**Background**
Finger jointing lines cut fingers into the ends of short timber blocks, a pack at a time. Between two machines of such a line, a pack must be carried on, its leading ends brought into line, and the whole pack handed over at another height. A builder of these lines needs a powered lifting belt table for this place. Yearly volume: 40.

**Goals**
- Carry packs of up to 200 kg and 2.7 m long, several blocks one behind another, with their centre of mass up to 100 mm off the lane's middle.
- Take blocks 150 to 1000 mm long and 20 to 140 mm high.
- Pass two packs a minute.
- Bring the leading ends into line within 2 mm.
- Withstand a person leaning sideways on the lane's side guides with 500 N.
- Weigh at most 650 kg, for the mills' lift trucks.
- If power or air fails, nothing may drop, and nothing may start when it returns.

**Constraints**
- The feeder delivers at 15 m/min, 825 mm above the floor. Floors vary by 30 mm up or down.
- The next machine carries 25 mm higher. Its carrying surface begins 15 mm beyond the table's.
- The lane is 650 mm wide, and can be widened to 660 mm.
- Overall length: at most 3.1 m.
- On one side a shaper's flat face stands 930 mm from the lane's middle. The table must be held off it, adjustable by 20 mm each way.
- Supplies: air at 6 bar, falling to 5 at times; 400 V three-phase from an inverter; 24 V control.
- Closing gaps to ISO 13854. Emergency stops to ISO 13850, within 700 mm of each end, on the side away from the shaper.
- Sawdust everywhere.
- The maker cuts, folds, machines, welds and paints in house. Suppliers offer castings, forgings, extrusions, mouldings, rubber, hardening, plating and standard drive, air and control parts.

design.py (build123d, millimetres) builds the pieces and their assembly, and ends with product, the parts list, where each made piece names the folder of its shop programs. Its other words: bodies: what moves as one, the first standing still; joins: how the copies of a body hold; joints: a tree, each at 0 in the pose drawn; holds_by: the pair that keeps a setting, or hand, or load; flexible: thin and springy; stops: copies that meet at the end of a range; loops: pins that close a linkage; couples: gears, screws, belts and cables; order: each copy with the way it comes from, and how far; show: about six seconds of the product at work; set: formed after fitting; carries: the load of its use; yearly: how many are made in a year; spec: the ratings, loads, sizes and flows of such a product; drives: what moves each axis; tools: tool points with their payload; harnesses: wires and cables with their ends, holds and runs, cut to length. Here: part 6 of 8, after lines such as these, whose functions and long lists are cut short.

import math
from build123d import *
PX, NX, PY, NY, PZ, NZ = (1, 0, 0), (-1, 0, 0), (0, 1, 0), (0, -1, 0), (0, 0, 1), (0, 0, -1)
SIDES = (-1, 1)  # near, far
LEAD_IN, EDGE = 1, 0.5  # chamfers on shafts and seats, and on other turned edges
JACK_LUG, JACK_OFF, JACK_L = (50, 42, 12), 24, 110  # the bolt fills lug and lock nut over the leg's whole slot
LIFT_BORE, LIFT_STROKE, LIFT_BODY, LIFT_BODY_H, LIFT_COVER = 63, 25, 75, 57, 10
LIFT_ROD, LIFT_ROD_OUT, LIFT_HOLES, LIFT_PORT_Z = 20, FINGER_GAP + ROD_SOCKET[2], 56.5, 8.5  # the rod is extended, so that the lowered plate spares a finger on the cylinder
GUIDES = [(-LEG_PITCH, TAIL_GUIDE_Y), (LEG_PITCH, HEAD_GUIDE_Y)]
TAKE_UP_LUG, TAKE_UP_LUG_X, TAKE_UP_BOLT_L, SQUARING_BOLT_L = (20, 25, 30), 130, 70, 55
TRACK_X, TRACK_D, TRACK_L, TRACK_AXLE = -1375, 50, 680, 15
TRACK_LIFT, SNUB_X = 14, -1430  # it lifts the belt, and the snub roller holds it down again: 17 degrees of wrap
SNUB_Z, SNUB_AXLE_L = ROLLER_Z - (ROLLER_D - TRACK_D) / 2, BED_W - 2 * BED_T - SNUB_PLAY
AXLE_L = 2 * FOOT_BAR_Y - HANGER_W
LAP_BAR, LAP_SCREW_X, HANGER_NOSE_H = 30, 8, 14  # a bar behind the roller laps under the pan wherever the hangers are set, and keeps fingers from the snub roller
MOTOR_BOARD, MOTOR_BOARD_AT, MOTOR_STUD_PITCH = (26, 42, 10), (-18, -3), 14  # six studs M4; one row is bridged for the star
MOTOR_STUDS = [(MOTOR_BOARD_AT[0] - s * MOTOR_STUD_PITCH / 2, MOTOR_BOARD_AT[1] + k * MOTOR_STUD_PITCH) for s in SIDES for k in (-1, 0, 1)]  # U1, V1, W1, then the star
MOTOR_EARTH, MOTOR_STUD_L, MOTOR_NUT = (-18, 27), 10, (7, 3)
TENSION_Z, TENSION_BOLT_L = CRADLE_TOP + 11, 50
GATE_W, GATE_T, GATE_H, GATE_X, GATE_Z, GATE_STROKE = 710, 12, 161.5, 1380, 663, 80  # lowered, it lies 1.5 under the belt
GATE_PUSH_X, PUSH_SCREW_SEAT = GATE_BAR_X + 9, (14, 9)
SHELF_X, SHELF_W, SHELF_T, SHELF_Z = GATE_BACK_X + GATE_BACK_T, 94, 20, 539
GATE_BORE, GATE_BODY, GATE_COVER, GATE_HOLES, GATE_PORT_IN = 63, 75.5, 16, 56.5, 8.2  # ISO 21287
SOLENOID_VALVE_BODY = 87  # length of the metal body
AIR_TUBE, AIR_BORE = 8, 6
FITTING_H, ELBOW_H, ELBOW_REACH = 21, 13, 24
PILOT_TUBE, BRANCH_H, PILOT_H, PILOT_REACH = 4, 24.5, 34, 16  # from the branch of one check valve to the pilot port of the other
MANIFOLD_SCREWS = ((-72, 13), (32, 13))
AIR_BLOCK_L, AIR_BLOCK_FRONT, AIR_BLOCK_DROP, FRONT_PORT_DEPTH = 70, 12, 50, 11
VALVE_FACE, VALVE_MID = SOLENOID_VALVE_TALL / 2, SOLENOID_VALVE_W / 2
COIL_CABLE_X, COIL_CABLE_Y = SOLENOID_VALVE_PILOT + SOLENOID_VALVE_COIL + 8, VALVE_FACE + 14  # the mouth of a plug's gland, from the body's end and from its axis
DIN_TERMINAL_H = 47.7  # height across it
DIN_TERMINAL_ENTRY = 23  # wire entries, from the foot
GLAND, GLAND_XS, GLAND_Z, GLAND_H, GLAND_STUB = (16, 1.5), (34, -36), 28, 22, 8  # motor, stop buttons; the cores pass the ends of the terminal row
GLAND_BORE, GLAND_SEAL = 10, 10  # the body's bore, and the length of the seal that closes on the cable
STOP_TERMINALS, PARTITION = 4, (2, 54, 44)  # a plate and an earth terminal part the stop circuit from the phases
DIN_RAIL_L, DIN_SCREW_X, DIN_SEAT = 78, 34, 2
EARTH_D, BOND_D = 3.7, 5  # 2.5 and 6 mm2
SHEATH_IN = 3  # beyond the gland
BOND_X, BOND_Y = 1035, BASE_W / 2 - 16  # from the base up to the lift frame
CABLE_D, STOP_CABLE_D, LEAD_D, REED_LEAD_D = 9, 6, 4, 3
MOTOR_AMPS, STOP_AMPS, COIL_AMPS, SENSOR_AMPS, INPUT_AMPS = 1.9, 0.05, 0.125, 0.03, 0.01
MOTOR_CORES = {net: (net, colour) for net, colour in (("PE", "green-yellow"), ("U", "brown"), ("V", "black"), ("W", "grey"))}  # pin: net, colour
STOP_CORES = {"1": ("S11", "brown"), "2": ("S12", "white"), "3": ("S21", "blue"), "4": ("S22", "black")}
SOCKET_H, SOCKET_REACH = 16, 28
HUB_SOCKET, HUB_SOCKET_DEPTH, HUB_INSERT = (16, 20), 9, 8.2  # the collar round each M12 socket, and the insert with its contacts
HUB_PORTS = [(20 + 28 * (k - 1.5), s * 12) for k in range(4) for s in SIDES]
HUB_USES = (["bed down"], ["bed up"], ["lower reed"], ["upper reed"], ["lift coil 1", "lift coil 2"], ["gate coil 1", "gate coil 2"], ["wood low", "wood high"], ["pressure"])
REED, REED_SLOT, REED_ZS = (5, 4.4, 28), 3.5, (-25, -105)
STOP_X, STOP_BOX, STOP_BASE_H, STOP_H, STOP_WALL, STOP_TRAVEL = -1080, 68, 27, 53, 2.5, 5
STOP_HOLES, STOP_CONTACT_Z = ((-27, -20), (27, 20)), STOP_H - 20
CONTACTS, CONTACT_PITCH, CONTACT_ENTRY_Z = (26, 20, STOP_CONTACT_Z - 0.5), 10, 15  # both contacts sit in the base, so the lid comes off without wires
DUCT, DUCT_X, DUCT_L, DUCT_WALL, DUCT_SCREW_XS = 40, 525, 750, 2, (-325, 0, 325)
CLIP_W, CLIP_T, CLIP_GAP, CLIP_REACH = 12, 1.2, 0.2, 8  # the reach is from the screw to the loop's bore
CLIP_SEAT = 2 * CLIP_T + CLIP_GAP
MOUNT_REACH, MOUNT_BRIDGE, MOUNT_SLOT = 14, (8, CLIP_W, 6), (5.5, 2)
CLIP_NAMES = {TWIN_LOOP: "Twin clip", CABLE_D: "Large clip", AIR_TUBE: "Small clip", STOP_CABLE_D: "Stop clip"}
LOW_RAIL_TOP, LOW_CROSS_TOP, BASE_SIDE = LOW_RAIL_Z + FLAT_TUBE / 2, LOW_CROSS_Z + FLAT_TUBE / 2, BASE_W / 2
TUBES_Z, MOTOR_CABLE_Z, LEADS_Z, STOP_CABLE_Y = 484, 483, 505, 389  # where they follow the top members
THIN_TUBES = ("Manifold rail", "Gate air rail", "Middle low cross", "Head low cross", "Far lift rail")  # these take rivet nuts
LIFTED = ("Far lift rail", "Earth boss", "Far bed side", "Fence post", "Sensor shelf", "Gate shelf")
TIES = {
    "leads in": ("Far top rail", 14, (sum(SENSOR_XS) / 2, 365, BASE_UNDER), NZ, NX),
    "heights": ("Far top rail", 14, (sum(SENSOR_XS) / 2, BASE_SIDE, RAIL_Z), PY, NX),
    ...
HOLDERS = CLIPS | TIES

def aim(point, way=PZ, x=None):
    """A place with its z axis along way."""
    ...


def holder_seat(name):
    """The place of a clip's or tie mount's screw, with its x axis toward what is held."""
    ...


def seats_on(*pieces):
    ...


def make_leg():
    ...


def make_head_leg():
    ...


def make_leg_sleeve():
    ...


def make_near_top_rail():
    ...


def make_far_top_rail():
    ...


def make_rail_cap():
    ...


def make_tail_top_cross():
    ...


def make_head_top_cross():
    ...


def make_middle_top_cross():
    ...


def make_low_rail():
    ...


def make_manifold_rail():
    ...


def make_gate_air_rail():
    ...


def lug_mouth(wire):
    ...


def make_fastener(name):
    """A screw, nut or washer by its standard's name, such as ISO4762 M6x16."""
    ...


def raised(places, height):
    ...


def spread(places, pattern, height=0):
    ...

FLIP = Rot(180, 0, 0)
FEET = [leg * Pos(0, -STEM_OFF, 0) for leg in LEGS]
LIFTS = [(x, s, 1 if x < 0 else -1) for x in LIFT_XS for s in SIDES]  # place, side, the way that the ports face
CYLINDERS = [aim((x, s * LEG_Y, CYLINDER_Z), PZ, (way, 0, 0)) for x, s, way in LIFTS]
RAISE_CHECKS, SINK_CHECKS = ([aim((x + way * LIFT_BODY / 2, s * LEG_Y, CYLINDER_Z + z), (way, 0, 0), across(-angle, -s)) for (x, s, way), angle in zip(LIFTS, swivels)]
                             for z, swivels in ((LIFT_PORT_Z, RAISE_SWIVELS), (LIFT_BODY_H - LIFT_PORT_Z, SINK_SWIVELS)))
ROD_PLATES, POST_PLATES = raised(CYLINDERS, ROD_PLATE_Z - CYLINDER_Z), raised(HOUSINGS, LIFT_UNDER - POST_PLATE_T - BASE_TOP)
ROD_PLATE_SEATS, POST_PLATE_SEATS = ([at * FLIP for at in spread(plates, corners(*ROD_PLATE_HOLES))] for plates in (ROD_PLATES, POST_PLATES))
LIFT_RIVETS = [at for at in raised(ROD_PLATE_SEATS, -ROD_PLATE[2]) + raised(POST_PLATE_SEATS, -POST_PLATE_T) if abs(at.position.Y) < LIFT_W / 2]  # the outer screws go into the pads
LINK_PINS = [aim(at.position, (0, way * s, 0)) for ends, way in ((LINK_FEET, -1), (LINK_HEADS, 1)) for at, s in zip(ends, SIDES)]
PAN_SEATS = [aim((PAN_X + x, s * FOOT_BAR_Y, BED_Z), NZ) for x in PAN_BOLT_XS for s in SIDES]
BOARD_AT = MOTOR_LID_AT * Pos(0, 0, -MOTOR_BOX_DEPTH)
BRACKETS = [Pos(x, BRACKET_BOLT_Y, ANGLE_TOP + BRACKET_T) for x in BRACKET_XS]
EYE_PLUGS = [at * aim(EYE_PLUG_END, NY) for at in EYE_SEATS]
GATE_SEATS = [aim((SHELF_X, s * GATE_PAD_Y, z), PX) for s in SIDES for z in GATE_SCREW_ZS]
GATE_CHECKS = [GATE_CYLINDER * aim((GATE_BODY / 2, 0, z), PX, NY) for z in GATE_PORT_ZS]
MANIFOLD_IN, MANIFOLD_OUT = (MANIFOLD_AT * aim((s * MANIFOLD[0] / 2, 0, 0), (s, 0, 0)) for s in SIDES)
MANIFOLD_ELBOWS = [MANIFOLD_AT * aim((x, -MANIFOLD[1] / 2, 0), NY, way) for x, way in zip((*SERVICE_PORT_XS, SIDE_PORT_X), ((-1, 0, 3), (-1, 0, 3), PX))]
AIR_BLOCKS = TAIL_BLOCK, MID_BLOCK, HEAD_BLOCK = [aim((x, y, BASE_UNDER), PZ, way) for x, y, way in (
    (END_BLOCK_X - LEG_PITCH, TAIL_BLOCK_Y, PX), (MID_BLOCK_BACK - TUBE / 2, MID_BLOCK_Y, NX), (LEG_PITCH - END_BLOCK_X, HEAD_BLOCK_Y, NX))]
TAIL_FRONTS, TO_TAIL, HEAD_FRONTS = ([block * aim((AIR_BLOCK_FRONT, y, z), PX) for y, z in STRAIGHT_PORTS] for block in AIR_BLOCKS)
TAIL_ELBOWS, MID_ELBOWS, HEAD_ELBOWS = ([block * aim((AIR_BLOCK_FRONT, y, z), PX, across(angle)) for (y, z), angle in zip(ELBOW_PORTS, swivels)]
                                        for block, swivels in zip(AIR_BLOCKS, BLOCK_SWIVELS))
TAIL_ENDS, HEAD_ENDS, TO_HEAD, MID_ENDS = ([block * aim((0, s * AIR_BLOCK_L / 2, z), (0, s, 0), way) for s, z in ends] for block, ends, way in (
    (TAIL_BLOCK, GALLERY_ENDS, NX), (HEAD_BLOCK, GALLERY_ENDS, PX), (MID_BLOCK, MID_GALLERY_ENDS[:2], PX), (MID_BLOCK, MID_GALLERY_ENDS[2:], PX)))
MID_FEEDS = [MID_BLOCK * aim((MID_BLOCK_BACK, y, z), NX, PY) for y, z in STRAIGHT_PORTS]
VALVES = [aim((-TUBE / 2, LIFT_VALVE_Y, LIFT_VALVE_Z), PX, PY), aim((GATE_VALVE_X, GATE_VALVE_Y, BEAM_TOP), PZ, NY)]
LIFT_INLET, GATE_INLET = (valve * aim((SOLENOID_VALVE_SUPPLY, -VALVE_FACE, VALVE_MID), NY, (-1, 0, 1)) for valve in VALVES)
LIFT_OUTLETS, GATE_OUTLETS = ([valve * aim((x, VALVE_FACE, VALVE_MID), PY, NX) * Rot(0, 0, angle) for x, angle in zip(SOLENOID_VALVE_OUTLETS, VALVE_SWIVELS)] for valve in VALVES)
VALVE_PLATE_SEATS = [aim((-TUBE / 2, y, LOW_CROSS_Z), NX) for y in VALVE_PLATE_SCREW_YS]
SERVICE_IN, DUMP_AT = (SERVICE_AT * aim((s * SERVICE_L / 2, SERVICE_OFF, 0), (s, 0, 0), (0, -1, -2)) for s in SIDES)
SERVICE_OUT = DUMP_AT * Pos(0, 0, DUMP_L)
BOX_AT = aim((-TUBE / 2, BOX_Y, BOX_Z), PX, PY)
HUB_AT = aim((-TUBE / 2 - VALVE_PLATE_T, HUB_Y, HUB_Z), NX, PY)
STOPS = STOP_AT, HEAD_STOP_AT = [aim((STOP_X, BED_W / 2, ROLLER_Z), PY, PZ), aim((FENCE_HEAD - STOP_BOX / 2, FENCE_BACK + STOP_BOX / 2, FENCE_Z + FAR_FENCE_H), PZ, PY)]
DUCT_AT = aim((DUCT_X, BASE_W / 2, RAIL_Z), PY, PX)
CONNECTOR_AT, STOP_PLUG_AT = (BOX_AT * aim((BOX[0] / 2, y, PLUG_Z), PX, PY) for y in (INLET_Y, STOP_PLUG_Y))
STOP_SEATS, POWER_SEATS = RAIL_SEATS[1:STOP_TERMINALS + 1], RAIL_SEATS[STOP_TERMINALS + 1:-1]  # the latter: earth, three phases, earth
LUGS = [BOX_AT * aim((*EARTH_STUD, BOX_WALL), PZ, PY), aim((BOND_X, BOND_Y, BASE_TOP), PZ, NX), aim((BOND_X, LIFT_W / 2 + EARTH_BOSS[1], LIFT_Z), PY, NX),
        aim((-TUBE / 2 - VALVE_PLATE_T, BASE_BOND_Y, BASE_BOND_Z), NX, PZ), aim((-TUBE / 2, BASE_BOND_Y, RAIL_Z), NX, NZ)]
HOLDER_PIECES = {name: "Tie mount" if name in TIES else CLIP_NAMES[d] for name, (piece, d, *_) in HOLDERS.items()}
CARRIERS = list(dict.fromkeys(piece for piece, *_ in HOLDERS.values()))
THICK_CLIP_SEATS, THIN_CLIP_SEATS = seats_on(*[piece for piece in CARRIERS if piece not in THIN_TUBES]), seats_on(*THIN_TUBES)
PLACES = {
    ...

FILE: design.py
    "Reed switch": [Pos(GATE_PUSH_X, GATE_BODY / 2 - REED_SLOT, SHELF_Z + z) for z in REED_ZS],
    "Stop base": [STOP_AT],
    "Head stop base": [HEAD_STOP_AT],
    "Stop base screw": spread(STOPS, STOP_HOLES, STOP_WALL),
    "Stop lid": STOPS,
    "Stop button": STOPS,
    "Cable duct": [DUCT_AT],
    "Duct screw": spread([DUCT_AT], [(x, 0) for x in DUCT_SCREW_XS], DUCT_WALL),
    "Cable duct lid": raised([DUCT_AT], DUCT),
}

FASTENERS = {
    "ISO4017 M12x25": ["Leg clamp bolt", "Sprocket bolt"],
    f"ISO4017 M12x{JACK_L}": ["Jack bolt"],
    f"ISO4017 M10x{TAKE_UP_BOLT_L}": ["Take-up bolt"],
    f"ISO4017 M10x{SQUARING_BOLT_L}": ["Squaring bolt"],
    "ISO4017 M10x25": ["Flange bolt"],
    "ISO4017 M10x50 10.9": ["Block screw"],  # a ring spanner reaches them from above, behind the chain guard
    "ISO4017 M8x20": ["Fence clamp bolt", "Pan bolt"],
    "ISO4017 M8x25": ["Hanger bolt"],
    "ISO4017 M8x45": ["Cradle bolt"],
    f"ISO4017 M8x{TENSION_BOLT_L}": ["Tension bolt"],
    "ISO4762 M10x25": ["Bed screw", "Return bar screw", "Gate back screw"],
    "ISO4762 M10x30": ["Angle screw"],
    "ISO4762 M10x45": ["Link screw"],
    "ISO4762 M10x100": ["Beam screw"],
    "ISO4762 M8x16": ["Bracket screw", "Snub screw"],
    "ISO4762 M8x30": ["Axle screw"],
    "ISO4762 M8x35": ["Gate cylinder screw"],
    "ISO4762 M8x40": ["Gate bar screw"],
    "ISO4762 M6x12": ["Cover screw", "Guard lower screw", "Service plate screw", "Cylinder plate screw"],
    "ISO4762 M6x16": ["Guide housing screw", "Sensor bracket screw"],
    "ISO4762 M6x20": ["Valve plate screw", "Guard upper screw", "Rod plate screw"],
    "ISO4762 M6x30": ["Post plate screw", "Nip bar screw", "Post screw", "Nose screw"],
    "ISO4762 M5x8": ["Clip screw", "Earth screw"],
    "ISO4762 M5x10": ["Service unit screw", "Duct screw"],
    "ISO4762 M5x12": ["Long clip screw", "Apron screw"],
    "ISO4762 M5x35": ["Middle block screw", "Manifold screw"],
    "ISO4762 M5x60": ["End block screw"],
    "ISO4762 M3x8": ["Stud board screw"],
    "ISO4762 M4x8": ["Box screw", "Lid screw", "DIN rail screw", "Stop base screw", "Nip cover screw"],
    "ISO4762 M4x12": ["Motor lid screw"],
    "ISO4762 M4x25": ["Hub screw"],
    "ISO4762 M4x30": ["Valve screw"],
    "ISO4762 M4x40": ["Sensor screw"],
    "ISO10642 M10x30": ["Guide post screw"],
    "ISO10642 M8x20": ["Cylinder screw"],
    "ISO10642 M6x16": ["Far fence screw"],
    "ISO10642 M4x12": ["Gate strip screw"],
    "ISO10642 M4x10": ["Deck screw"],
    "ISO4026 M6x8": ["Set screw"],
    "ISO4032 M20": ["Spacing lock nut"],
    "ISO4032 M16": ["Stud lock nut"],
    "ISO4032 M12": ["Jack lock nut"],
    "ISO4032 M10": ["Take-up lock nut", "Beam nut", "Angle nut", "Link lock nut"],
    "ISO4032 M8": ["Tension lock nut"],
    "ISO7040 M10": ["Link nut"],
    "ISO7040 M8": ["Cradle nut"],
    "ISO4035 M12x1.25": ["Push rod lock nut"],
    "ISO7089 M20": ["Spacing washer"],
    "ISO7089 M12": ["Leg clamp washer"],
    "ISO7089 M10": ["Beam washer", "Bed washer", "Return bar washer", "Block washer", "Angle washer", "Gate back washer", "Flange washer", "Link washer"],
    "ISO7089 M8": ["Cradle washer", "Hanger washer"],
    "ISO7089 M4": ["Valve washer"],
}
STANDARD = {name: standard for standard, names in FASTENERS.items() for name in names}
PLATED = ("Far fence screw", "Deck screw", "Jack bolt", "Jack lock nut", "Beam screw", "Beam washer", "Fence clamp bolt", "Earth screw")


def placed(name, piece=None):
    """All copies of a piece; a fastener is built from its standard's name."""
    piece = make_fastener(STANDARD[name]) if piece is None else piece
    return [at * piece for at in PLACES[name]]


# ---------------------------------------------------------------- words of the product

GREY, BLACK = "#dde1e4 paint", "blackened steel"
EARTH = "#8cb82a plastic"
LINK_NAMES = ("near link", "far link")


def every(*names):
    return [f"{name}-{k + 1}" for name in names for k in range(len(PLACES[name]))]


def some(name, *numbers):
    return [f"{name}-{k}" for k in numbers]


def around(point, reach, *names):
    return [copy for name in names for copy, at in zip(every(name), PLACES[name]) if (at.position - point).length < reach]


def holders_on(*pieces):
    """The clips and tie mounts on those pieces, each after its rivet nut and before its screw."""
    return [copy for seat in seats_on(*pieces) for copy in around(seat.position, 2 * CLIP_SEAT, "Small rivet nut", *CLIP_NAMES.values(), "Tie mount", "Clip screw", "Long clip screw")]


def link_pins(*numbers):
    return [copy for k in numbers for copy in (f"Link screw-{k}", f"Link nut-{k}", *some("Link washer", k, k + len(LINK_PINS)))]


def rivet_nuts(on_bed):
    return every("Rivet nut")[:len(LIFT_RIVETS)] if on_bed else every("Rivet nut")[len(LIFT_RIVETS):] + every("Small rivet nut")[len(THIN_CLIP_SEATS):]


def made(finish, *names, material="mild steel S235", **more):
    return {name: {"folder": name.lower().replace(" ", "_").replace("-", "_"), "material": material, "finish": finish, **more} for name in names}


def bought(what, material, finish, grams, *threads):
    return {"bought": what, "material": material, "finish": finish, "grams": grams, **({"threads": list(threads)} if threads else {})}


def thread(male, size, start, way, length):
    return {"male": male, "d": size[0], "pitch": size[1], "from": list(Vector(start)), "to": list(Vector(start) + Vector(way) * length)}


def stub(size, length=6):
    return thread(True, size, (0, 0, 0), NZ, length)


def joined(how, firsts, seconds):
    """Joins each of the firsts to the seconds in turn."""
    return [[a, seconds[k % len(seconds)], how] for k, a in enumerate(firsts)]


def put(copies, way=None, travel=60):
    step = {"put": [copies] if isinstance(copies, str) else copies}
    return step if way is None else {**step, "from": list(way), "travel": travel}


def fit(*names, travel=None):
    """Steps that bring these pieces, or single copies, in along their own axes."""
    steps = []
    for name in names:
        ways = {}
        for copy in every(name) if isinstance(name, str) else name:
            piece, _, number = copy.rpartition("-")
            ways.setdefault(tuple(round(v, 4) + 0 for v in PLACES[piece][int(number) - 1].z_axis.direction), []).append(copy)
        length = STANDARD.get(piece, "").partition("x")[2].partition(" ")[0]
        steps += [put(copies, way, travel or max(float(length or 0) + 2, 14)) for way, copies in ways.items()]
    return steps


def singly(*names, travel=None):
    return fit(*[[copy] for copy in every(*names)], travel=travel)


def fit_holders(*pieces):
    return fit(*[[copy] for copy in holders_on(*pieces)], travel=30)


def group(name, *steps):
    return {"group": name, "steps": list(steps)}


def straight(at, height=FITTING_H):
    return at * Pos(0, 0, height)


def angled(at, height=ELBOW_H):
    return at * aim((ELBOW_REACH, 0, height), PX)


# ---------------------------------------------------------------- wiring and tubes

def end(copy, by, at, **more):
    return {"on": copy, "by": by, "at": list(at.position), "along" if by in ("strip", "splice") else "out": list(at.z_axis.direction), **more}


def row(copy, by, pins, **more):
    """An end with a place for each of its wires."""
    places = list(pins.values())
    middle = aim(sum((at.position for at in places), Vector()) / len(places), places[0].z_axis.direction)
    return end(copy, by, middle, pins={pin: list(at.position) for pin, at in pins.items()}, **more)


def passing(at, **more):
    return {"at": list(at.position), "along": list(at.z_axis.direction), **more}


def held(name):
    piece, d, foot, out, toward = HOLDERS[name]
    [copy] = around(holder_seat(name).position, CLIP_SEAT, HOLDER_PIECES[name])
    word, height = ("tie", MOUNT_BRIDGE[2]) if name in TIES else ("by", CLIP_T)
    return passing(aim(Vector(foot) + Vector(out) * (height + d / 2), Vector(out).cross(Vector(toward))), **{word: copy})


def along(*names):
    """Clips or ties in line, with the lengths between them. A name without its number stands for the whole row."""
    feet = [(key, Vector(HOLDERS[key][2])) for name in names for key in HOLDERS if name in (key, key.rstrip(" 123456789"))]
    return [feet[0][0], *[step for (_, last), (key, foot) in zip(feet, feet[1:]) for step in (round((foot - last).length), key)]]


def inside(at, *points):
    return [list((at * Pos(point)).position) for point in points]


def harness(name, after, ends, runs, holds=None, **lines):
    """In a run, a number is the free length to the next end or hold, and a point is where the fitter leads it."""
    steps = [step for run in runs for step in (run["via"] if isinstance(run, dict) else run)]
    return {"name": name, "after": after, "ends": ends, "holds": {name: held(name) for name in HOLDERS if name in steps} | (holds or {}), "runs": runs, **lines}


def ducted(first, length, before, y, z, beyond, last):
    return {"via": [first, length, *before, *[(DUCT_X + s * DUCT_L / 2, BASE_SIDE + y, z) for s in SIDES], *beyond, last], "in": "Cable duct-1"}


def push_in(at, height=None):
    """The mouth of the fitting at that place, or of a check valve's small port at that height."""
    [copy] = around(at.position, EDGE, "Large fitting", "Small fitting", "Elbow", "Small elbow", "Soft start valve", "Check valve", "Gate check valve")
    return end(copy, "fitting", at * aim((PILOT_REACH, 0, height), PX) if height else straight(at) if "fitting" in copy else angled(at))


def tubes(name, after, pairs, runs, red=()):
    """Each tube has a name, and goes from its end "in" to its end "out"."""
    ends = {f"{tube} {word}": push_in(at) for tube, pair in pairs.items() for word, at in zip(("in", "out"), pair)}
    return harness(name, after, ends, runs,
                   cables=[{"kind": f"{'red' if tube in red else 'blue'} PU hose {AIR_TUBE}x{AIR_BORE}", "d": AIR_TUBE, "from": f"{tube} in", "to": f"{tube} out"} for tube in pairs])


def pilot_tubes(name, after, checks, loops):
    """Fitted on the bench. The tube that feeds one port opens the check valve in the other; one loop passes outside its fellow."""
    ends, runs = {}, []
    for word, (source, piloted), (length, reach) in zip(("raise", "sink"), (checks, checks[::-1]), loops):
        ends |= {f"{word} branch": push_in(source, BRANCH_H), f"{word} pilot": push_in(piloted, PILOT_H)}
        tips = [(at * Pos(PILOT_REACH + reach, 0, (BRANCH_H + PILOT_H) / 2)).position for at in checks]
        runs.append([f"{word} branch", length, list((tips[0] + tips[1]) / 2), f"{word} pilot"])
    return harness(name, after, ends, runs, cables=[{"kind": f"black PU hose {PILOT_TUBE}x2.5", "d": PILOT_TUBE, "from": run[0], "to": run[-1]} for run in runs])


def lift_tubes():
    def cylinders(near, far, k):
        return {f"{side} {word}": (port, checks[k + j]) for j, (side, ports) in enumerate((("near", near), ("far", far)))
                for word, port, checks in zip(("raise", "sink"), ports, (RAISE_CHECKS, SINK_CHECKS))}

    after = "EMC gland-2"
    return [
        *[pilot_tubes(f"Lift pilots {k}", f"Check valve-{k}", checks, ((60, 18), (69, 22))) for k, checks in enumerate(zip(RAISE_CHECKS, SINK_CHECKS), 1)],
        tubes("Tubes to the tail", after, {"raise": (TO_TAIL[0], TAIL_ENDS[0]), "sink": (TO_TAIL[1], TAIL_ENDS[1])}, [  # behind the near rail
            ["raise in", 400, "tail rail 1"], ["sink in", 370, "tail rail 1"],
            [*along("tail rail"), 305, (-1190, -295, 446), *along("tail cross"), 105, "raise out"],
            ["tail cross 2", 235, (-1278, 150, 446), "sink out"]]),
        tubes("Tubes to the head", after, {"raise": (TO_HEAD[0], HEAD_ENDS[0]), "sink": (TO_HEAD[1], HEAD_FRONTS[1])}, [  # through the duct
            ["raise in", 150, "head air 1"], ["sink in", 135, *along("head air"), 182, "head air in"],
            ducted("head air in", 1230, [(-70, 445, 458)], 29, 501, [(985, 440, 458)], "head air out"),
            ["head air out", 245, "raise out"], ["head air out", 275, "sink out"]]),
        tubes("Tail cylinders", after, cylinders(TAIL_FRONTS, TAIL_ELBOWS, 0), [
            ["near raise in", 345, (-1145, 80, 425), "tail raise", 210, "near raise out"],
            ["near sink in", 300, (-1120, 170, 452), (-1105, 160, 485), (-1160, 115, 505), "tail sink", 420, "near sink out"],
            ["far raise in", 235, (-1200, 210, 489), "far raise out"], ["far sink in", 260, (-1155, 285, 545), "far sink out"]]),
        tubes("Middle cylinders", after, cylinders(MID_ENDS, MID_ELBOWS, 2), [
            ["near raise in", 265, "near raise out"], ["near sink in", 275, "near sink out"],
            ["far raise in", 620, (-60, -135, 520), (-25, -60, 590), (-50, 200, 584), "far raise out"],
            ["far sink in", 480, (-80, -25, 534), (-85, 90, 590), "far sink out"]], red=["far sink"]),
        tubes("Head cylinders", after, cylinders((HEAD_FRONTS[0], HEAD_ENDS[1]), HEAD_ELBOWS, 4), [
            ["near raise in", 255, (1150, 175, 424), "head cylinder 1"], ["near sink in", 158, *along("head cylinder"), 202, "near sink out"],
            ["head cylinder 2", 186, "near raise out"],
            ["far raise in", 320, (1188, 158, 498), (1158, 184, 550), (1136, 262, 572), "far raise out"], ["far sink in", 215, "far sink out"]]),
    ]


def valve_tubes():
    after = "Cable duct lid-1"  # last of all, since they pass before the terminal box's lid or reach the gate's cylinder
    return [
        pilot_tubes("Gate pilots", "Gate check valve-2", GATE_CHECKS[::-1], ((160, 50), (175, 60))),
        tubes("Service tubes", after, {"up": (MANIFOLD_ELBOWS[0], SERVICE_IN), "down": (SERVICE_OUT, MANIFOLD_ELBOWS[1])}, [
            ["up in", 285, (-700, 350, 235), "up out"], ["down in", 305, (-622, 342, 272), "down out"]]),
        tubes("Supply tubes", after, {"lift": (MANIFOLD_OUT, LIFT_INLET), "gate": (MANIFOLD_ELBOWS[2], GATE_INLET)}, [
            ["lift in", 79, "supply rail"], ["gate in", 99, "supply rail"],
            {"via": ["supply rail", 595, (-300, 290, 145), (-165, 200, 180), (-75, 100, 232), "supply plate",
                     355, (-65, -150, 312), (-20, -210, 312), (25, -160, 285), *along("supply cross")], "cover": "ties"},
            ["supply cross 2", 104, "lift out"],
            ["supply cross 2", 150, "gate air out", 830, (155, 310, 265), (470, 350, 180), *along("gate air rail"),
             400, (1210, 305, 272), *along("gate air in"), 222, (1280, -10, 375), "gate out"]]),
        tubes("Lift valve tubes", after, {"raise": (LIFT_OUTLETS[1], MID_FEEDS[0]), "sink": (LIFT_OUTLETS[0], MID_FEEDS[1])}, [
            ["raise in", 490, (30, 150, 355), (55, 20, 370), (40, -130, 405), (5, -165, 420), "raise out"],
            ["sink in", 460, (35, 20, 372), (36, -120, 420), (0, -150, 440), "sink out"]]),
        tubes("Gate tubes", after, {"raise": (GATE_OUTLETS[0], GATE_CHECKS[1]), "sink": (GATE_OUTLETS[1], GATE_CHECKS[0])}, [  # in loops that follow the lift
            ["raise in", 178, "raise loop", 280, (1340, 165, 380), "raise out"], ["sink in", 215, "sink loop", 350, (1350, 175, 440), "sink out"]]),
    ]


def terminals(seats, pins, side):
    """Ferrules in the terminals on those seats: the plugs' wires enter from above, and the cables' cores from below."""
    [copy] = around(seats[len(seats) // 2].position, EDGE, "Terminal", "Earth terminal")
    return row(copy, "ferrule", {pin: seat * aim((0, side * DIN_TERMINAL_H / 2, DIN_TERMINAL_ENTRY), (0, side, 0)) for pin, seat in zip(pins, seats)})


def cores(first, last, table, size, amps):
    return [[net, f"{first}.{pin}", f"{last}.{pin}", f"{size} mm2 {colour}", amps * (net != "PE")] for pin, (net, colour) in table.items()]


def jacket(kind, d, first, last, table, amps):
    return {"kind": kind, "d": d, "from": first, "to": last, "cores": [[net, pin, pin, colour, amps * (net != "PE")] for pin, (net, colour) in table.items()]}


def glands(piece, names):
    """Each grips its cable, whose jacket ends just inside."""
    copies = list(zip(names, every(piece), PLACES[piece]))
    return ({f"{name} strip": end(copy, "strip", straight(at, -GLAND_STUB - SHEATH_IN)) for name, copy, at in copies},
            {f"{name} gland": passing(straight(at, GLAND_H - GLAND_SEAL / 2), by=copy) for name, copy, at in copies})


def box_wiring():
    """On the bench, before the valve plate goes in."""
    after = "Connector nut-1"
    line, stop = (end(copy, "lead", straight(at, -GLAND_STUB) * FLIP) for copy, at in (("Line connector-1", CONNECTOR_AT), ("Stop connector-1", STOP_PLUG_AT)))
    return [
        harness("Line inlet", after, {"plug": line, "terminals": terminals(POWER_SEATS[:-1], MOTOR_CORES, 1)},
                [["plug", 105, *inside(BOX_AT, (38, -10, 38), (28, 28, 38), (15, 41, 32)), "terminals"]], wires=cores("plug", "terminals", MOTOR_CORES, 1.5, MOTOR_AMPS)),
        harness("Stop inlet", after, {"plug": stop, "terminals": terminals(STOP_SEATS, STOP_CORES, 1)},
                [["plug", 100, *inside(BOX_AT, (40, 20, 47), (20, 28, 49), (-12, 40, 38)), "terminals"]], wires=cores("plug", "terminals", STOP_CORES, 0.5, STOP_AMPS)),
        harness("Box earth", after, {"terminal": terminals(POWER_SEATS[-1:], ["1"], 1), "plate": end("Earth screw-1", "ring M5", LUGS[0] * lug_mouth(EARTH_D), drawn="Small earth lug-1")},
                [["terminal", 56, *inside(BOX_AT, (22, 38, 16), (36, 33, 10)), "plate"]], wires=[["PE", "terminal.1", "plate.1", "2.5 mm2 green-yellow"]]),
    ]


def earth_bonds():
    names = ("rail", "lift frame", "plate", "cross")
    ends = {name: end(f"Earth screw-{k + 1}", "ring M5", LUGS[k] * lug_mouth(BOND_D), drawn=f"Earth lug-{k}") for k, name in enumerate(names, 1)}
    return harness("Earth bonds", "Earth screw-5", ends, [["plate", 115, "cross"], ["rail", 225, (BOND_X - 100, BOND_Y, 595), "lift frame"]],
                   wires=[["PE", f"{first}.1", f"{last}.1", "6 mm2 green-yellow flex"] for first, last in (names[2:], names[:2])])


def motor_cable():
    strips, grips = glands("EMC gland", ("box", "motor"))
    board = BOARD_AT * Pos(0, 0, MOTOR_BOARD[2])
    earth, phases = ({pin: MOTOR_CORES[pin] for pin in pins} for pins in (["PE"], "UVW"))
    ends = {"terminals": terminals(POWER_SEATS[:-1], MOTOR_CORES, -1), **strips,
            "studs": row("Stud board-1", "ring M4", {pin: board * aim(stud, PX) for pin, stud in zip(phases, MOTOR_STUDS)}, row=PZ),
            "earth": row("Motor-1", "ring M4", {"PE": board * aim(MOTOR_EARTH, PX)}, row=PZ)}
    return harness("Motor cable", "EMC gland-2", ends, [
        ["terminals", 115, *inside(BOX_AT, (16, -42, 26), (32, -22, 23)), "box strip", 28, "box gland", 95, *along("motor box"),
         158, "motor in", 222, (-15, 424, 455), "motor duct 1"],
        ducted("motor duct 1", 840, [], 7, MOTOR_CABLE_Z, [], "motor duct 2"),
        ["motor duct 2", 215, (1060, 420, 454), "motor out", 370, (1215, 300, 425), (1250, 255, 345), "motor loop",
         435, (1240, 10, 310), (1190, -125, 410), "motor gland", 28, "motor strip", 30, "studs"],  # the loop follows the lift, and the motor as the chain is tensioned
        ["motor strip", 50, "earth"]], grips,
        wires=cores("terminals", "box strip", MOTOR_CORES, 1.5, MOTOR_AMPS) + cores("motor strip", "studs", phases, 1.5, MOTOR_AMPS) + cores("motor strip", "earth", earth, 1.5, 0),
        cables=[jacket("4x1.5 screened drag chain cable, 600 V", CABLE_D, "box strip", "motor strip", MOTOR_CORES, MOTOR_AMPS)])


def stop_cable():
    """Each channel goes out over a contact of both buttons, and comes back past the first through a butt splice."""
    def contacts(copy, at, side, pins):
        return row(copy, "ferrule", {pin: at * aim((side * CONTACTS[0] / 2, s * CONTACT_PITCH / 2, CONTACT_ENTRY_Z), (side, 0, 0)) for pin, s in zip(pins, SIDES)})

    strips, grips = glands("Cable gland", ("box", "feed", "link", "head"))
    out, back = ({pin: STOP_CORES[pin] for pin in pins} for pins in ("13", "24"))
    between = {pin: (f"{net}A", colour) for pin, (net, colour) in out.items()}
    ends = {"terminals": terminals(STOP_SEATS, STOP_CORES, -1), **strips,
            "tail 11 21": contacts("Stop base-1", STOP_AT, 1, out), "tail 12 22": contacts("Stop base-1", STOP_AT, -1, out),
            "head 11 21": contacts("Head stop base-1", HEAD_STOP_AT, 1, out), "head 12 22": contacts("Head stop base-1", HEAD_STOP_AT, -1, back),
            "splices": row("Stop base-1", "splice", {pin: STOP_AT * aim((0, y, 30), PX) for pin, y in zip(back, (13, 18))})}
    hops = [("terminals", "box strip", STOP_CORES), ("feed strip", "tail 11 21", out), ("tail 12 22", "link strip", between), ("head strip", "head 11 21", between),
            ("head 12 22", "head strip", back), ("link strip", "splices", back), ("splices", "feed strip", back)]
    return harness("Stop cable", "Gland nut-5", ends, [
        ["terminals", 105, *inside(BOX_AT, (-29, -40, 27), (-38, -22, 28)), "box strip", 28, "box gland", 102, "stop box", 405, (-60, 160, 456), (-130, 315, 535), "stop corner",
         222, *along("stop rail", "stop loop"), 300, "stop lift", 215, (-830, 395, 735), "stop bed", 101, "feed gland", 28, "feed strip"],
        *[[strip, length, *inside(at, (s * 24, 12, CONTACT_ENTRY_Z)), contact] for at, s, length, strip, contact in (
            (STOP_AT, 1, 31, "feed strip", "tail 11 21"), (STOP_AT, -1, 31, "link strip", "tail 12 22"),
            (HEAD_STOP_AT, 1, 46, "head strip", "head 11 21"), (HEAD_STOP_AT, -1, 46, "head strip", "head 12 22"))],
        ["feed strip", 38, *inside(STOP_AT, (19, 14, 25)), "splices", 38, *inside(STOP_AT, (-19, 14, 25)), "link strip"],
        ["link strip", 28, "link gland", 103, *along("stop link"), 196, "stop post", 215, "head gland", 28, "head strip"]], grips,
        wires=[wire for hop in hops for wire in cores(*hop, 0.5, STOP_AMPS)],
        cables=[jacket("4x0.5 drag chain cable", STOP_CABLE_D, *hop, STOP_AMPS) for hop in (("box strip", "feed strip", STOP_CORES), ("link strip", "head strip", between | back))])


def sensor_leads():
    """Moulded leads, IEC 61076-2-101: pin 1 is 24 V, pin 3 is 0 V, pins 4 and 2 are the signals. Each valve's coils share a twin lead, and so do the wood sensors."""
    def socket(copy, k):
        return end(copy, "M12 4", PLACES["Angled socket"][k - 1] * Pos(SOCKET_REACH, 0, SOCKET_H), drawn=f"Angled socket-{k}", exit=list(PLACES["Angled socket"][k - 1].x_axis.direction), keyed=marked)

    def lead(port, pin, name):
        if "coil" in name:
            return {"kind": "2x0.34 PUR cable", "d": LEAD_D, "from": port, "to": name, "cores": [[name, pin, "1", "brown", COIL_AMPS], ["0V", "3", "2", "blue", COIL_AMPS]]}
        kind, d = ("3x0.14", REED_LEAD_D) if "reed" in name else ("3x0.25", LEAD_D)
        return {"kind": f"{kind} PUR drag chain cable", "d": d, "from": port, "to": name,
                "cores": [["+24V", "1", "1", "brown", SENSOR_AMPS], ["0V", "3", "3", "blue", SENSOR_AMPS], [name, pin, "4", "black", INPUT_AMPS]]}

    marked = "numbered sleeves at both ends"
    ends = {**{f"port {k}": end("Sensor hub-1", "M12 4", HUB_AT * Pos(u, v, HUB_SOCKET[1]), keyed=marked) for k, (u, v) in enumerate(HUB_PORTS, 1)},
            "bed down": socket("Height sensor-1", 1), "bed up": socket("Height sensor-2", 2), "pressure": socket("Pressure switch-1", 3),
            **{name: end(f"Wood sensor-{k}", "M12 4", straight(EYE_PLUGS[k - 1], SOCKET_REACH), drawn=f"Straight socket-{k}", keyed=marked) for k, name in ((1, "wood low"), (2, "wood high"))},
            **{name: end(copy, "lead", at * aim((0, REED[1] / 2, s * REED[2] / 2), (0, 0, s)))
               for name, copy, at, s in zip(("upper reed", "lower reed"), every("Reed switch"), PLACES["Reed switch"], SIDES)},
            **{f"{name} coil {k}": end(copy, "mould", valve * aim((s * (SOLENOID_VALVE_BODY / 2 + COIL_CABLE_X), COIL_CABLE_Y, VALVE_MID), (s, 0, 0)))
               for name, copy, valve in zip(("lift", "gate"), every("Lift valve coil", "Valve coil"), VALVES) for k, s in enumerate(SIDES, 1)}}
    return harness("Sensor and coil leads", "Straight socket-2", ends, [  # but for the lead to the gate valve's near coil
        *[[f"port {k}", length, "loom"] for k, length in ((1, 190), (2, 200), (3, 165), (4, 190), (6, 160), (7, 125))],
        ["port 5", 225, (-115, 170, 345), (-50, 75, 356), "lift coil 1"], ["port 5", 215, (-105, 225, 348), (-50, 320, 356), "lift coil 2"],
        ["port 8", 150, "switch cross", 245, (-55, 420, 160), *along("switch rail"), 80, "pressure"],
        {"via": ["loom", 112, "leads in", 105, (-182, 420, 455), "heights", 195, (-120, 432, 535), *along("leads middle", "leads duct 1")], "cover": "spiral"},
        ["heights", 160, "bed down"], ["heights", 200, "bed up"],
        ducted("leads duct 1", 861, [], 13, 508, [], "leads duct 2"),
        {"via": ["leads duct 2", 235, (1070, 426, 545), "wood lift", 245, (1095, 410, 770), (1115, 365, 832), "wood shelf"], "cover": "spiral"},
        ["wood shelf", 52, "wood low"], ["wood shelf", 54, "wood high"],
        {"via": [*along("leads duct 2", "leads head"), 150, (1175, 425, 462), "leads out", 120, (1205, 328, 447), "leads cross"], "cover": "spiral"},
        {"via": ["leads cross", 285, (1350, 220, 470), "reeds"], "cover": "spiral"},
        ["reeds", 115, (1375, 52, 480), "upper reed"], ["reeds", 125, (1382, 55, 475), "lower reed"],
        ["leads cross", 235, *along("coils"), 260, (1280, -235, 315), (1335, -250, 334), "gate coil 2"], ["coils 1", 180, (1300, 85, 335), "gate coil 1"]],
        {"loom": passing(aim((-165, 275, 390), (-1, 4, 4)))},
        cables=[lead(f"port {k}", pin, name) for k, names in enumerate(HUB_USES, 1) for pin, name in zip("42", names)])

# ---------------------------------------------------------------- joins and order

def joins():
    legs, top_rails, lift_rails = every("Leg", "Head leg"), every("Near top rail", "Far top rail"), every("Near lift rail", "Far lift rail")
    bed_sides, low_rails = every("Near bed side", "Far bed side"), every("Manifold rail", "Gate air rail", "Low rail")
    low_crosses, rims = every("Low cross", "Middle low cross", "Head low cross"), every("Guard left rim", "Guard right rim")
    welds = [  # MAG fillet and butt welds
        (legs + every("Rail cap", "Bearing pad"), top_rails),
        *[(top_rails, [cross]) for cross in every("Tail top cross", "Middle top cross", "Head top cross")],
        *[([legs[k], legs[k + 2]], [rail]) for k, rail in zip((1, 3, 0, 2), low_rails)],
        *[(legs[2 * k:2 * k + 2], [cross]) for k, cross in enumerate(low_crosses)],
        (every("Jack lug"), legs), (every("Docking pad"), legs[:2] + legs[-2:]), (every("Foot plate", "Stem bar"), every("Foot stem")),
        (every("Leg sleeve"), some("Head leg", 1, 1, 2, 2)), (every("Beam end plate", "Beam flange"), ["End beam-1"]),
        *[(lift_rails, [cross]) for cross in every("Tail lift cross", "Lift cross", "Head lift cross")],
        (every("Cradle cheek"), lift_rails[:1]), (every("Lift rail cap", "Stud plate", "Link lug"), lift_rails), (every("Lift pad", "Guard lift pad"), lift_rails[::-1]),
        (every("Mounting strip"), lift_rails[:1]), (every("Sensor flag", "Earth boss"), lift_rails[1:]),
        (every("Cradle cheek"), ["Motor plate-1"]), (every("Gate pad"), ["Head lift cross-1"]),
        *[(every("Cradle cheek"), [web]) for web in every("Cradle web")], (["Cradle web-1"], lift_rails[:1]), (["Cradle cheek-2", "Cradle web-2"], ["Lift cross-3"]),
        (every("Bed bar", "Backing plate", "Head backing plate", "Take-up lug"), bed_sides), *[(bed_sides, [rib]) for rib in every("Bed rib", "Joint bar")],
        (every("Drive shaft", "Drive roller stub"), ["Drive roller tube-1"]), (every("Tail roller stub"), ["Tail roller tube-1"]), (every("Torsion lever"), ["Torsion shaft-1"]),
        (rims + ["Guard shroud-1"], ["Guard back-1"]), (rims[:1], rims[1:]), (every("Guard boss")[:3], rims[1:]), (every("Guard boss")[3:], rims[:1]),
        (every("Bracket foot", "Bracket plate"), every("Bracket web")), (every("Fence cap", "Fence rib", "Fence pad"), ["Near fence-1"]),
        (every("Sensor shelf", "Stop shelf"), ["Short far fence-1"]),
        (every("Gate back", "Gate gusset"), ["Gate shelf-1"]), (every("Gate gusset"), ["Gate back-1"]), (["Gate bar-1"], ["Gate plate-1"]),
        (every("Pan stiffener"), ["Tail pan-1"]), (every("Apron stiffener"), ["Gate apron-1"]),
    ]
    riveted = [*[lift_rails[side > 0] for x, side, way in LIFTS for _ in SIDES], *[f"{'Tail' if x < 0 else 'Head'} lift cross-1" for x, y in GUIDES for _ in range(4)],
               *["Middle low cross-1"] * len(VALVE_PLATE_SEATS), *[f"{piece}-1" for piece, *_ in HOLDERS.values() if piece in THIN_TUBES], *low_rails[:1] * len(MANIFOLD_SCREWS)]
    return [
        *[join for firsts, seconds in welds for join in joined("weld", firsts, seconds)],
        *joined("stake", every("Rivet nut", "Small rivet nut"), riveted),  # set with the rivet tool, which folds the neck behind the wall
        ["Drive roller lagging-1", "Drive roller tube-1", "overmould"],  # cast onto the primed tube
        *joined("press", every("Tommy bar"), ["Spacing rod-1"]),
        *joined("press", every("Gate rod"), ["Gate bar-1"]),
        *joined("press", every("Gate bush", "Gate wiper"), some("Gate sleeve", 1, 1, 2, 2)),
        *joined("press", every("Guide bush", "Guide wiper"), every("Guide housing")),
        *joined("press", every("Gate sleeve"), ["Gate shelf-1"]),
        *joined("press", every("Bearing inner"), every("Tail roller stub", "Drive shaft", "Drive roller stub")),
        *joined("clamp", every("End clip"), ["DIN rail-1"]),
        *joined("clamp", every("Reed switch"), ["Gate cylinder body-1"]),
    ]


def welding_steps():
    return [
        group("base frame", put("Near top rail-1"), put(every("Tail top cross", "Middle top cross", "Head top cross"), PY), put("Far top rail-1", PY),
              put(some("Rail cap", 1, 2), NX), put(some("Rail cap", 3, 4), PX), put(every("Leg", "Head leg"), NZ), put(every("Low cross", "Middle low cross", "Head low cross"), PX, 100),
              put(every("Manifold rail", "Gate air rail"), PY, 100), put(every("Low rail"), NY, 100), put(every("Jack lug"), NZ, 30),
              put(some("Docking pad", 1, 2), NX), put(some("Docking pad", 3, 4) + every("Leg sleeve"), PX, 90), *fit("Bearing pad")),
        *[group(f"foot {k}", put(f"Foot plate-{k}"), put(f"Foot stem-{k}", PZ), put(f"Stem bar-{k}", PZ, 80)) for k in range(1, len(FEET) + 1)],
        group("beam", put("End beam-1"), put("Beam end plate-1", NY), put("Beam end plate-2", PY), put(every("Beam flange"), NX)),
        group("lift frame", put("Near lift rail-1"), put(every("Tail lift cross", "Lift cross", "Head lift cross"), PY), put("Far lift rail-1", PY),
              put(some("Lift rail cap", 1, 2), NX), put(some("Lift rail cap", 3, 4), PX), put(some("Lift pad", 1, 3, 5) + every("Sensor flag", "Earth boss"), PY),
              put(some("Lift pad", 2, 4) + every("Guard lift pad", "Mounting strip"), NY), put(every("Stud plate"), PZ), put(every("Gate pad"), PX), put(every("Link lug"), NZ),
              put(every("Cradle cheek"), PY), put("Cradle web-1", NY, 100), put("Cradle web-2", PY), put("Motor plate-1", NZ)),
        group("bed frame", put("Near bed side-1"), put(every("Bed rib", "Joint bar"), PY), put("Far bed side-1", PY), put(every("Backing plate", "Head backing plate"), NZ, 90),
              put(["Bed bar-1", *some("Take-up lug", 1, 3)], NY), put(["Bed bar-2", *some("Take-up lug", 2, 4)], PY)),
        group("drive core", put("Drive roller tube-1"), *fit("Drive shaft", "Drive roller stub", travel=40), {"put": ["Drive roller lagging-1"], "in_place": "poured"}),
        group("tail core", put("Tail roller tube-1"), *fit("Tail roller stub", travel=40)),
        group("shaft with levers", put("Torsion shaft-1"), put("Torsion lever-1", NY), put("Torsion lever-2", PY)),
        group("guard", put("Guard back-1"), put("Guard left rim-1", NY), put("Guard right rim-1", NY, 90), put(every("Guard boss"), NY), put("Guard shroud-1", PY)),
        group("near fence", put("Near fence-1"), put("Fence cap-1", PZ), put(every("Fence rib", "Fence pad"), NY)),
        *[group(f"bracket {k}", put(f"Bracket foot-{k}"), put(f"Bracket web-{k}", PZ), put(f"Bracket plate-{k}", PY)) for k in range(1, len(BRACKETS) + 1)],
        group("short fence", put("Short far fence-1"), put(every("Sensor shelf", "Stop shelf"), PY)),
        group("gate carrier", put("Gate back-1"), put("Gate shelf-1", PX), put(every("Gate gusset"), PX, 110)),
        group("gate", put("Gate plate-1"), put("Gate bar-1", NZ)),
        group("pan", put("Tail pan-1"), put(every("Pan stiffener"), NZ)),
        group("apron", put("Gate apron-1"), put("Apron stiffener-1", NX)),
    ]


def base_and_lift_steps():
    cylinders, guides = range(1, len(CYLINDERS) + 1), range(1, len(GUIDES) + 1)
    blocks = ("End air block-1", "Middle air block-1", "End air block-2")
    return [
        put("@base frame"), *fit("Jack bolt"), *fit("Jack lock nut", travel=65), *[put(f"@foot {k + 1}", NZ, 130) for k in range(len(FEET))],
        *fit("Leg clamp washer", "Leg clamp bolt", rivet_nuts(on_bed=False)), *fit_holders(*[piece for piece in CARRIERS if piece not in (*LIFTED, "End beam", "Valve plate")]),
        *[group(f"{block} with fittings", put(block), *fit(around(at.position, AIR_BLOCK_L, "Small fitting", "Small elbow"))) for block, at in zip(blocks, AIR_BLOCKS)],
        *[put(f"@{block} with fittings", way) for block, way in zip(blocks, (NZ, NX, NZ))], *fit("End block screw", "Middle block screw"),
        group("beam with clips", put("@beam"), *fit_holders("End beam")), put("@beam with clips", PX), *fit("Beam washer", "Beam screw"), *fit("Beam nut", travel=30),
        group("spacing rod", put("Spacing rod-1"), *fit("Tommy bar", travel=50), put("Spacing lock nut-1", PY, 110), put("Spacing washer-1", PY, 90)),
        put("@spacing rod", NY, 90),
        *[group(f"cylinder {k}", put([f"Lift cylinder body-{k}", f"Lift cylinder rod-{k}"]), put(f"Cylinder plate-{k}", NZ), *fit(every("Cylinder screw")[4 * k - 4:4 * k]),
                *fit([f"Check valve-{k + len(CYLINDERS)}"], [f"Check valve-{k}"])) for k in cylinders],
        *[put(f"@cylinder {k}", PZ) for k in cylinders], *fit("Cylinder plate screw", "Rod plate"), *fit("Rod screw", travel=30),
        *[group(f"guide {k}", put(f"Guide housing-{k}"), put(f"Guide bush-{k}", PZ), put(f"Guide wiper-{k}", PZ)) for k in guides],
        *[put(f"@guide {k}", PZ) for k in guides], *fit("Guide housing screw"),
        *[group(f"post {k}", put(f"Guide post-{k}"), put(f"Post plate-{k}", PZ), *fit([f"Guide post screw-{k}"])) for k in guides],
        *[put(f"@post {k}", PZ, 120) for k in guides],
        group("torsion shaft", put("@shaft with levers"), *[put([f"Flange bearing{part}-{k}" for part in ("", " outer", " inner")], way) for k, way in ((1, NY), (2, PY))]),
        put("@torsion shaft", NZ, 90), *fit("Flange washer"), *fit("Flange bolt", travel=25),
        group("lift frame with nuts", put("@lift frame"), *fit(rivet_nuts(on_bed=True))),
        {"put": ["@lift frame with nuts"], "path": [[0, 0, 20], [0, 100, 0], [0, 0, 420]]},
        *[{"put": [copy], "path": [[0, 0, -32], [math.copysign(60, at.position.X - (ROD_PLATES + POST_PLATES)[k // 4].position.X), 0, 0]]}
          for k, (copy, at) in enumerate(zip(every("Rod plate screw", "Post plate screw"), ROD_PLATE_SEATS + POST_PLATE_SEATS))],
        *[group(f"link {k}", put([f"Male rod end-{k}", f"Male rod end ball-{k}"]), put(f"Link lock nut-{k}", NZ), put([f"Female rod end-{k}", f"Female rod end ball-{k}"], NZ)) for k in (1, 2)],
        put(some("Link washer", 1, 2, 3, 4), NZ, 30), put("@link 1", NX, 35), put("@link 2", NX, 35), *fit(some("Link washer", 5, 6, 7, 8)), *singly("Link screw"), *singly("Link nut", travel=20),
    ]


def drive_and_valve_steps():
    """The lift's tubes, the earth bonds and the motor cable are laid while the frame is still open from above."""
    return [
        group("gear motor", put(every("Gear case", "Motor", "Motor shaft")), *fit("Stud board", "Stud board screw", travel=60)),
        put("@gear motor", PY, 260), *[put(copy, way, 25) for copy, way in zip(every("Cradle nut"), (NX, NX, PX, PX))],
        *fit("Cradle washer", "Cradle bolt", "Tension lock nut"), *fit("Tension bolt", travel=42),
        group("manifold", put("Manifold-1"), *fit("Large fitting", some("Elbow", 1, 2, 3), "Pressure switch")), put("@manifold", PZ), *fit("Manifold screw"),
        put("Service plate-1", PY), *fit("Service plate screw"), put("Service unit-1", PY), *fit("Service unit screw", "Dump valve", ["Elbow-4"], "Soft start valve"),
        group("lift valve", put(every("Lift valve body", "Lift valve ends", "Lift valve coil")), *fit(some("Elbow", 5, 6, 7), some("Silencer", 1, 2))),
        group("gate valve", put(every("Valve body", "Valve ends", "Valve coil")), *fit(some("Elbow", 8, 9, 10), some("Silencer", 3, 4))),
        put("@gate valve", PZ), *fit(some("Valve washer", 3, 4), some("Valve screw", 3, 4)),
        group("terminals", put("DIN rail-1"), *[put(copy, PY, DIN_RAIL_L) for copy in (
            "End clip-1", *every("Terminal")[:STOP_TERMINALS], "Partition plate-1", "Earth terminal-1", *every("Terminal")[STOP_TERMINALS:], "Earth terminal-2", "End clip-2")]),
        group("valve plate", put("Valve plate-1"), *fit("Terminal box", "Box screw"), put("@terminals", PX, 70), *fit("DIN rail screw", "Small earth lug", ["Earth washer-1"], ["Earth screw-1"]),
              *fit(["EMC gland-1", "Cable gland-1"], "Line connector", "Stop connector"),
              *fit("EMC gland nut", some("Gland nut", 1, 2), "Connector nut", travel=7), *fit("Sensor hub", "Hub screw"), *fit_holders("Valve plate"),
              put("@lift valve", PX), *fit(some("Valve washer", 1, 2), some("Valve screw", 1, 2))),
        put("@valve plate", NX, 100), *fit("Valve plate screw"),
        *[step for k in range(1, len(LUGS)) for step in fit([f"Earth lug-{k}"], [f"Earth washer-{k + 1}"], [f"Earth screw-{k + 1}"], travel=60)],
        *fit("Cable duct", "Duct screw", ["EMC gland-2"]), *[{"put": every(name), "path": [[0, 0, 30], [-70, 0, 0], [0, 0, 250]]} for name in ("Motor lid", "Motor lid screw")],
    ]


def bed_steps():
    def roller(end, block, near):
        """The near bearing is pressed on in its block, by its inner ring."""
        bearing, far_bearing = ([f"Bearing inner-{k}", f"Bearing outer-{k}"] for k in (near, near + 1))
        return [group(f"{end} block", put(f"{block}-1"), put(f"Bore circlip-{near}", PY), put(bearing, NY), put(f"Bore circlip-{near + 1}", NY)),
                group(f"{end} roller", put(f"@{end} core"), put(f"@{end} block", NY, 140), put(f"Shaft circlip-{near}", NY, 110),
                      put(far_bearing, PY), put(f"Shaft circlip-{near + 1}", PY), put(f"{block}-2", PY))]

    return [
        *fit("Stud lock nut"), *fit("Bed stud", travel=60), put("@bed frame", PZ), *fit("Bed washer", "Bed screw"),
        *singly("Take-up lock nut", "Take-up bolt", "Squaring bolt"),
        put(every("Bracket angle"), NY), *fit("Angle washer", "Angle screw"), *singly("Angle nut", travel=70),
        put(every("Snub axle", "Snub roller"), NZ, 70), *fit("Snub screw"), *fit("Snub shoulder screw", travel=25), put(every("Deck panel"), PZ), *fit("Deck screw"),
        *roller("tail", "Bearing block", 1), put("@tail roller", NX, 120),
        *roller("drive", "Head bearing block", 3), put("@drive roller", PX, 120),
        *fit("Block washer", "Block screw", "Key"),
        {"put": ["Belt-1"], "in_place": "wound"},  # led round the rollers open and spliced hot, so that nothing comes off to change it; drawn endless
        put(every("Return bar"), NZ, 20), *singly("Return bar washer", "Return bar screw"),
        group("tracking roller", put(every("Tracking axle", "Tracking roller")), put("Tracking hanger-1", NY), put("Tracking hanger-2", PY), *fit("Axle screw"),
              put(every("Nip bar", "Lap bar"), NZ), *fit("Nip bar screw")),
        {"put": ["@tracking roller"], "path": [[0, 0, -TRACK_LIFT], [-420, 0, 0]]}, *singly("Hanger washer", "Hanger bolt"),
        *singly("Pan washer")[:len(PAN_SEATS)], {"put": ["@pan"], "path": [[-LAP_BAR, 0, 0], [0, 0, -60]]}, *singly("Pan washer")[len(PAN_SEATS):], *singly("Pan bolt"),
        put(every("Guard spacer"), NY), put("@guard", NY, 80), *fit("Guard upper screw", "Guard lower screw"),
        group("motor sprocket", put("Motor sprocket-1"), *fit(some("Set screw", 1, 2), travel=22)), put("@motor sprocket", NY, 80),
        group("roller sprocket", put("Roller sprocket-1"), *fit(some("Set screw", 3, 4), travel=22)), put("@roller sprocket", NY, 80), *fit("Sprocket washer", "Sprocket bolt"),
        {"put": ["Chain-1"], "in_place": "wound"},  # laid on open and shut with a connecting link; drawn as one piece
        *fit("Guard cover", "Cover screw"),
    ]


def gate_and_fence_steps():
    return [
        put("Nose bar-1", PZ), *fit("Nose washer", "Nose screw"), put(every("Nip cover"), PZ), put(every("Near tail cover", "Far tail cover"), NX, 160), *fit("Nip cover screw"),
        group("gate cylinder", put(every("Gate cylinder body", "Gate cylinder rod")), *fit("Gate check valve"), put(every("Reed switch"), PY, 20),
              *fit(["Push rod lock nut-1"], "Rod coupler", ["Push rod lock nut-2"], "Push rod", travel=30)),
        group("gate with rods", put("@gate"), put(every("Gate rod"), NZ), *fit("Gate strip", "Gate strip screw")),
        group("gate unit", put("@gate carrier"), put(every("Gate sleeve"), PZ, 90), put(some("Gate bush", 1, 3), NZ), put(some("Gate bush", 2, 4), PZ), *fit("Gate wiper"),
              put("@gate cylinder", NZ, 140), *fit("Gate cylinder screw"), put("@apron", PZ), put("@gate with rods", PZ, 280), *fit("Gate bar screw"),
              put("Gate side cover-1", PY), *fit("Apron screw")),
        put("@gate unit", PX, 140),
        *[{"put": [copy], "path": [[27, 0, 0], [0, -at.position.Y / 4, 0], [0, 0, GATE_Z - 30 - at.position.Z], [100, 0, 0]]}
          for copy, at in zip(every("Gate back washer", "Gate back screw"), GATE_SEATS * 2)],
        group("fence", put("@near fence"), *[put(f"@bracket {k + 1}", NY) for k in range(len(BRACKETS))], *fit("Bracket screw")),
        put("@fence", PZ), *fit("Fence clamp washer", "Fence clamp bolt"),
        put(every("Fence post"), PY), *fit("Post screw"), put("Long far fence-1", PZ, 120), put("@short fence", PZ, 120), *fit("Far fence screw"),
    ]


def piping_and_wiring_steps():
    """Each lid follows the wiring under it."""
    return [
        *fit_holders(*LIFTED),
        *[group(f"height sensor {k}", put(f"Height sensor-{k}"), *[put(copy, NY) for copy in (f"Sensor nut-{k + 2}", f"Sensor bracket-{k}", f"Sensor nut-{k}")]) for k in (1, 2)],
        put("@height sensor 1", PY), put("@height sensor 2", PY), *fit("Sensor bracket screw"),
        *[put(list(unit), PZ) for unit in zip(every("Wood sensor"), every("Wood sensor lens"))],
        *fit("Sensor screw", "Stop base", "Head stop base", "Stop base screw", every("Cable gland")[1:], every("Gland nut")[2:]),
        *[put([f"Stop lid-{k}", f"Stop button-{k}"], way) for k, way in ((1, PY), (2, PZ))],
        *[{"put": every(name), "path": [[40, 0, 0], [0, -500, 0]]} for name in ("Terminal box lid", "Lid screw")], *fit("Angled socket", "Straight socket", "Cable duct lid"),
    ]


LIFT_CYLINDER = f"short-stroke air cylinder {LIFT_BORE} x {LIFT_STROKE}, rod extended to {LIFT_ROD_OUT}, inside thread M10, 1870 N at 6 bar"
GATE_ACTUATOR = f"compact air cylinder {GATE_BORE} x {GATE_STROKE}, outside thread M12 x 1.25, magnetic piston, pulls 1750 N at 6 bar"
GEAR_MOTOR = "helical gear motor 0.75 kW, 56 rpm, shaft 25, height 90"
BEARING = "self-aligning ball bearing 2207-2RS, 35 x 72 x 23"
FLANGE_UNIT = "oval flanged bearing unit UCFL204, shaft 20, bolts 90 apart"
MALE_ROD_END, FEMALE_ROD_END = "rod end M10, male, right-hand, bore 10, 14 kN", "female rod end M10, right-hand, bore 10, 14 kN"
SOLENOID_VALVE = "pneumatic solenoid valve 5/3, G1/4, 24 V DC, two coils, sprung to an exhausted middle"
STOP_STATION = "emergency stop button in a box with M16 knock-outs, latching, 2 NC in the base"
INDUCTIVE_SENSOR = "inductive sensor M12, non-flush, 4 mm, PNP 24 V, plug M12"
PHOTOELECTRIC_SENSOR = "photoelectric sensor 15.6 x 48.5 x 42, background, 800 mm, PNP 24 V"
IDLER, SNUB = (f"conveyor roller {TRACK_D} x {TRACK_L} on sealed ball bearings, axle {TRACK_AXLE} x {length:g} tapped M8" for length in (AXLE_L, SNUB_AXLE_L))
TERMINAL_BOX = "terminal box 120 x 100 x 56, steel, IP66"
TRUNKING = "cable duct 40 x 40 with a divider and a snap-on lid"
PAYLOAD, LIFT_FORCE, GATE_FORCE = 220, 11220, 1750  # kg; N of the cylinders at 6 bar

if __name__ == "__main__":
    assembly = Compound(children=[
        *placed("Near top rail", make_near_top_rail()),  # Near top rail
        *placed("Far top rail", make_far_top_rail()),  # Far top rail
        *placed("Rail cap", make_rail_cap()),  # Rail cap
        *placed("Tail top cross", make_tail_top_cross()),  # Tail top cross
        *placed("Middle top cross", make_middle_top_cross()),  # Middle top cross
        *placed("Head top cross", make_head_top_cross()),  # Head top cross
        *placed("Leg", make_leg()),  # Leg
        *placed("Head leg", make_head_leg()),  # Head leg
        *placed("Leg sleeve", make_leg_sleeve()),  # Leg sleeve
        *placed("Manifold rail", make_manifold_rail()),  # Manifold rail
        *placed("Gate air rail", make_gate_air_rail()),  # Gate air rail
        *placed("Low rail", make_low_rail()),  # Low rail
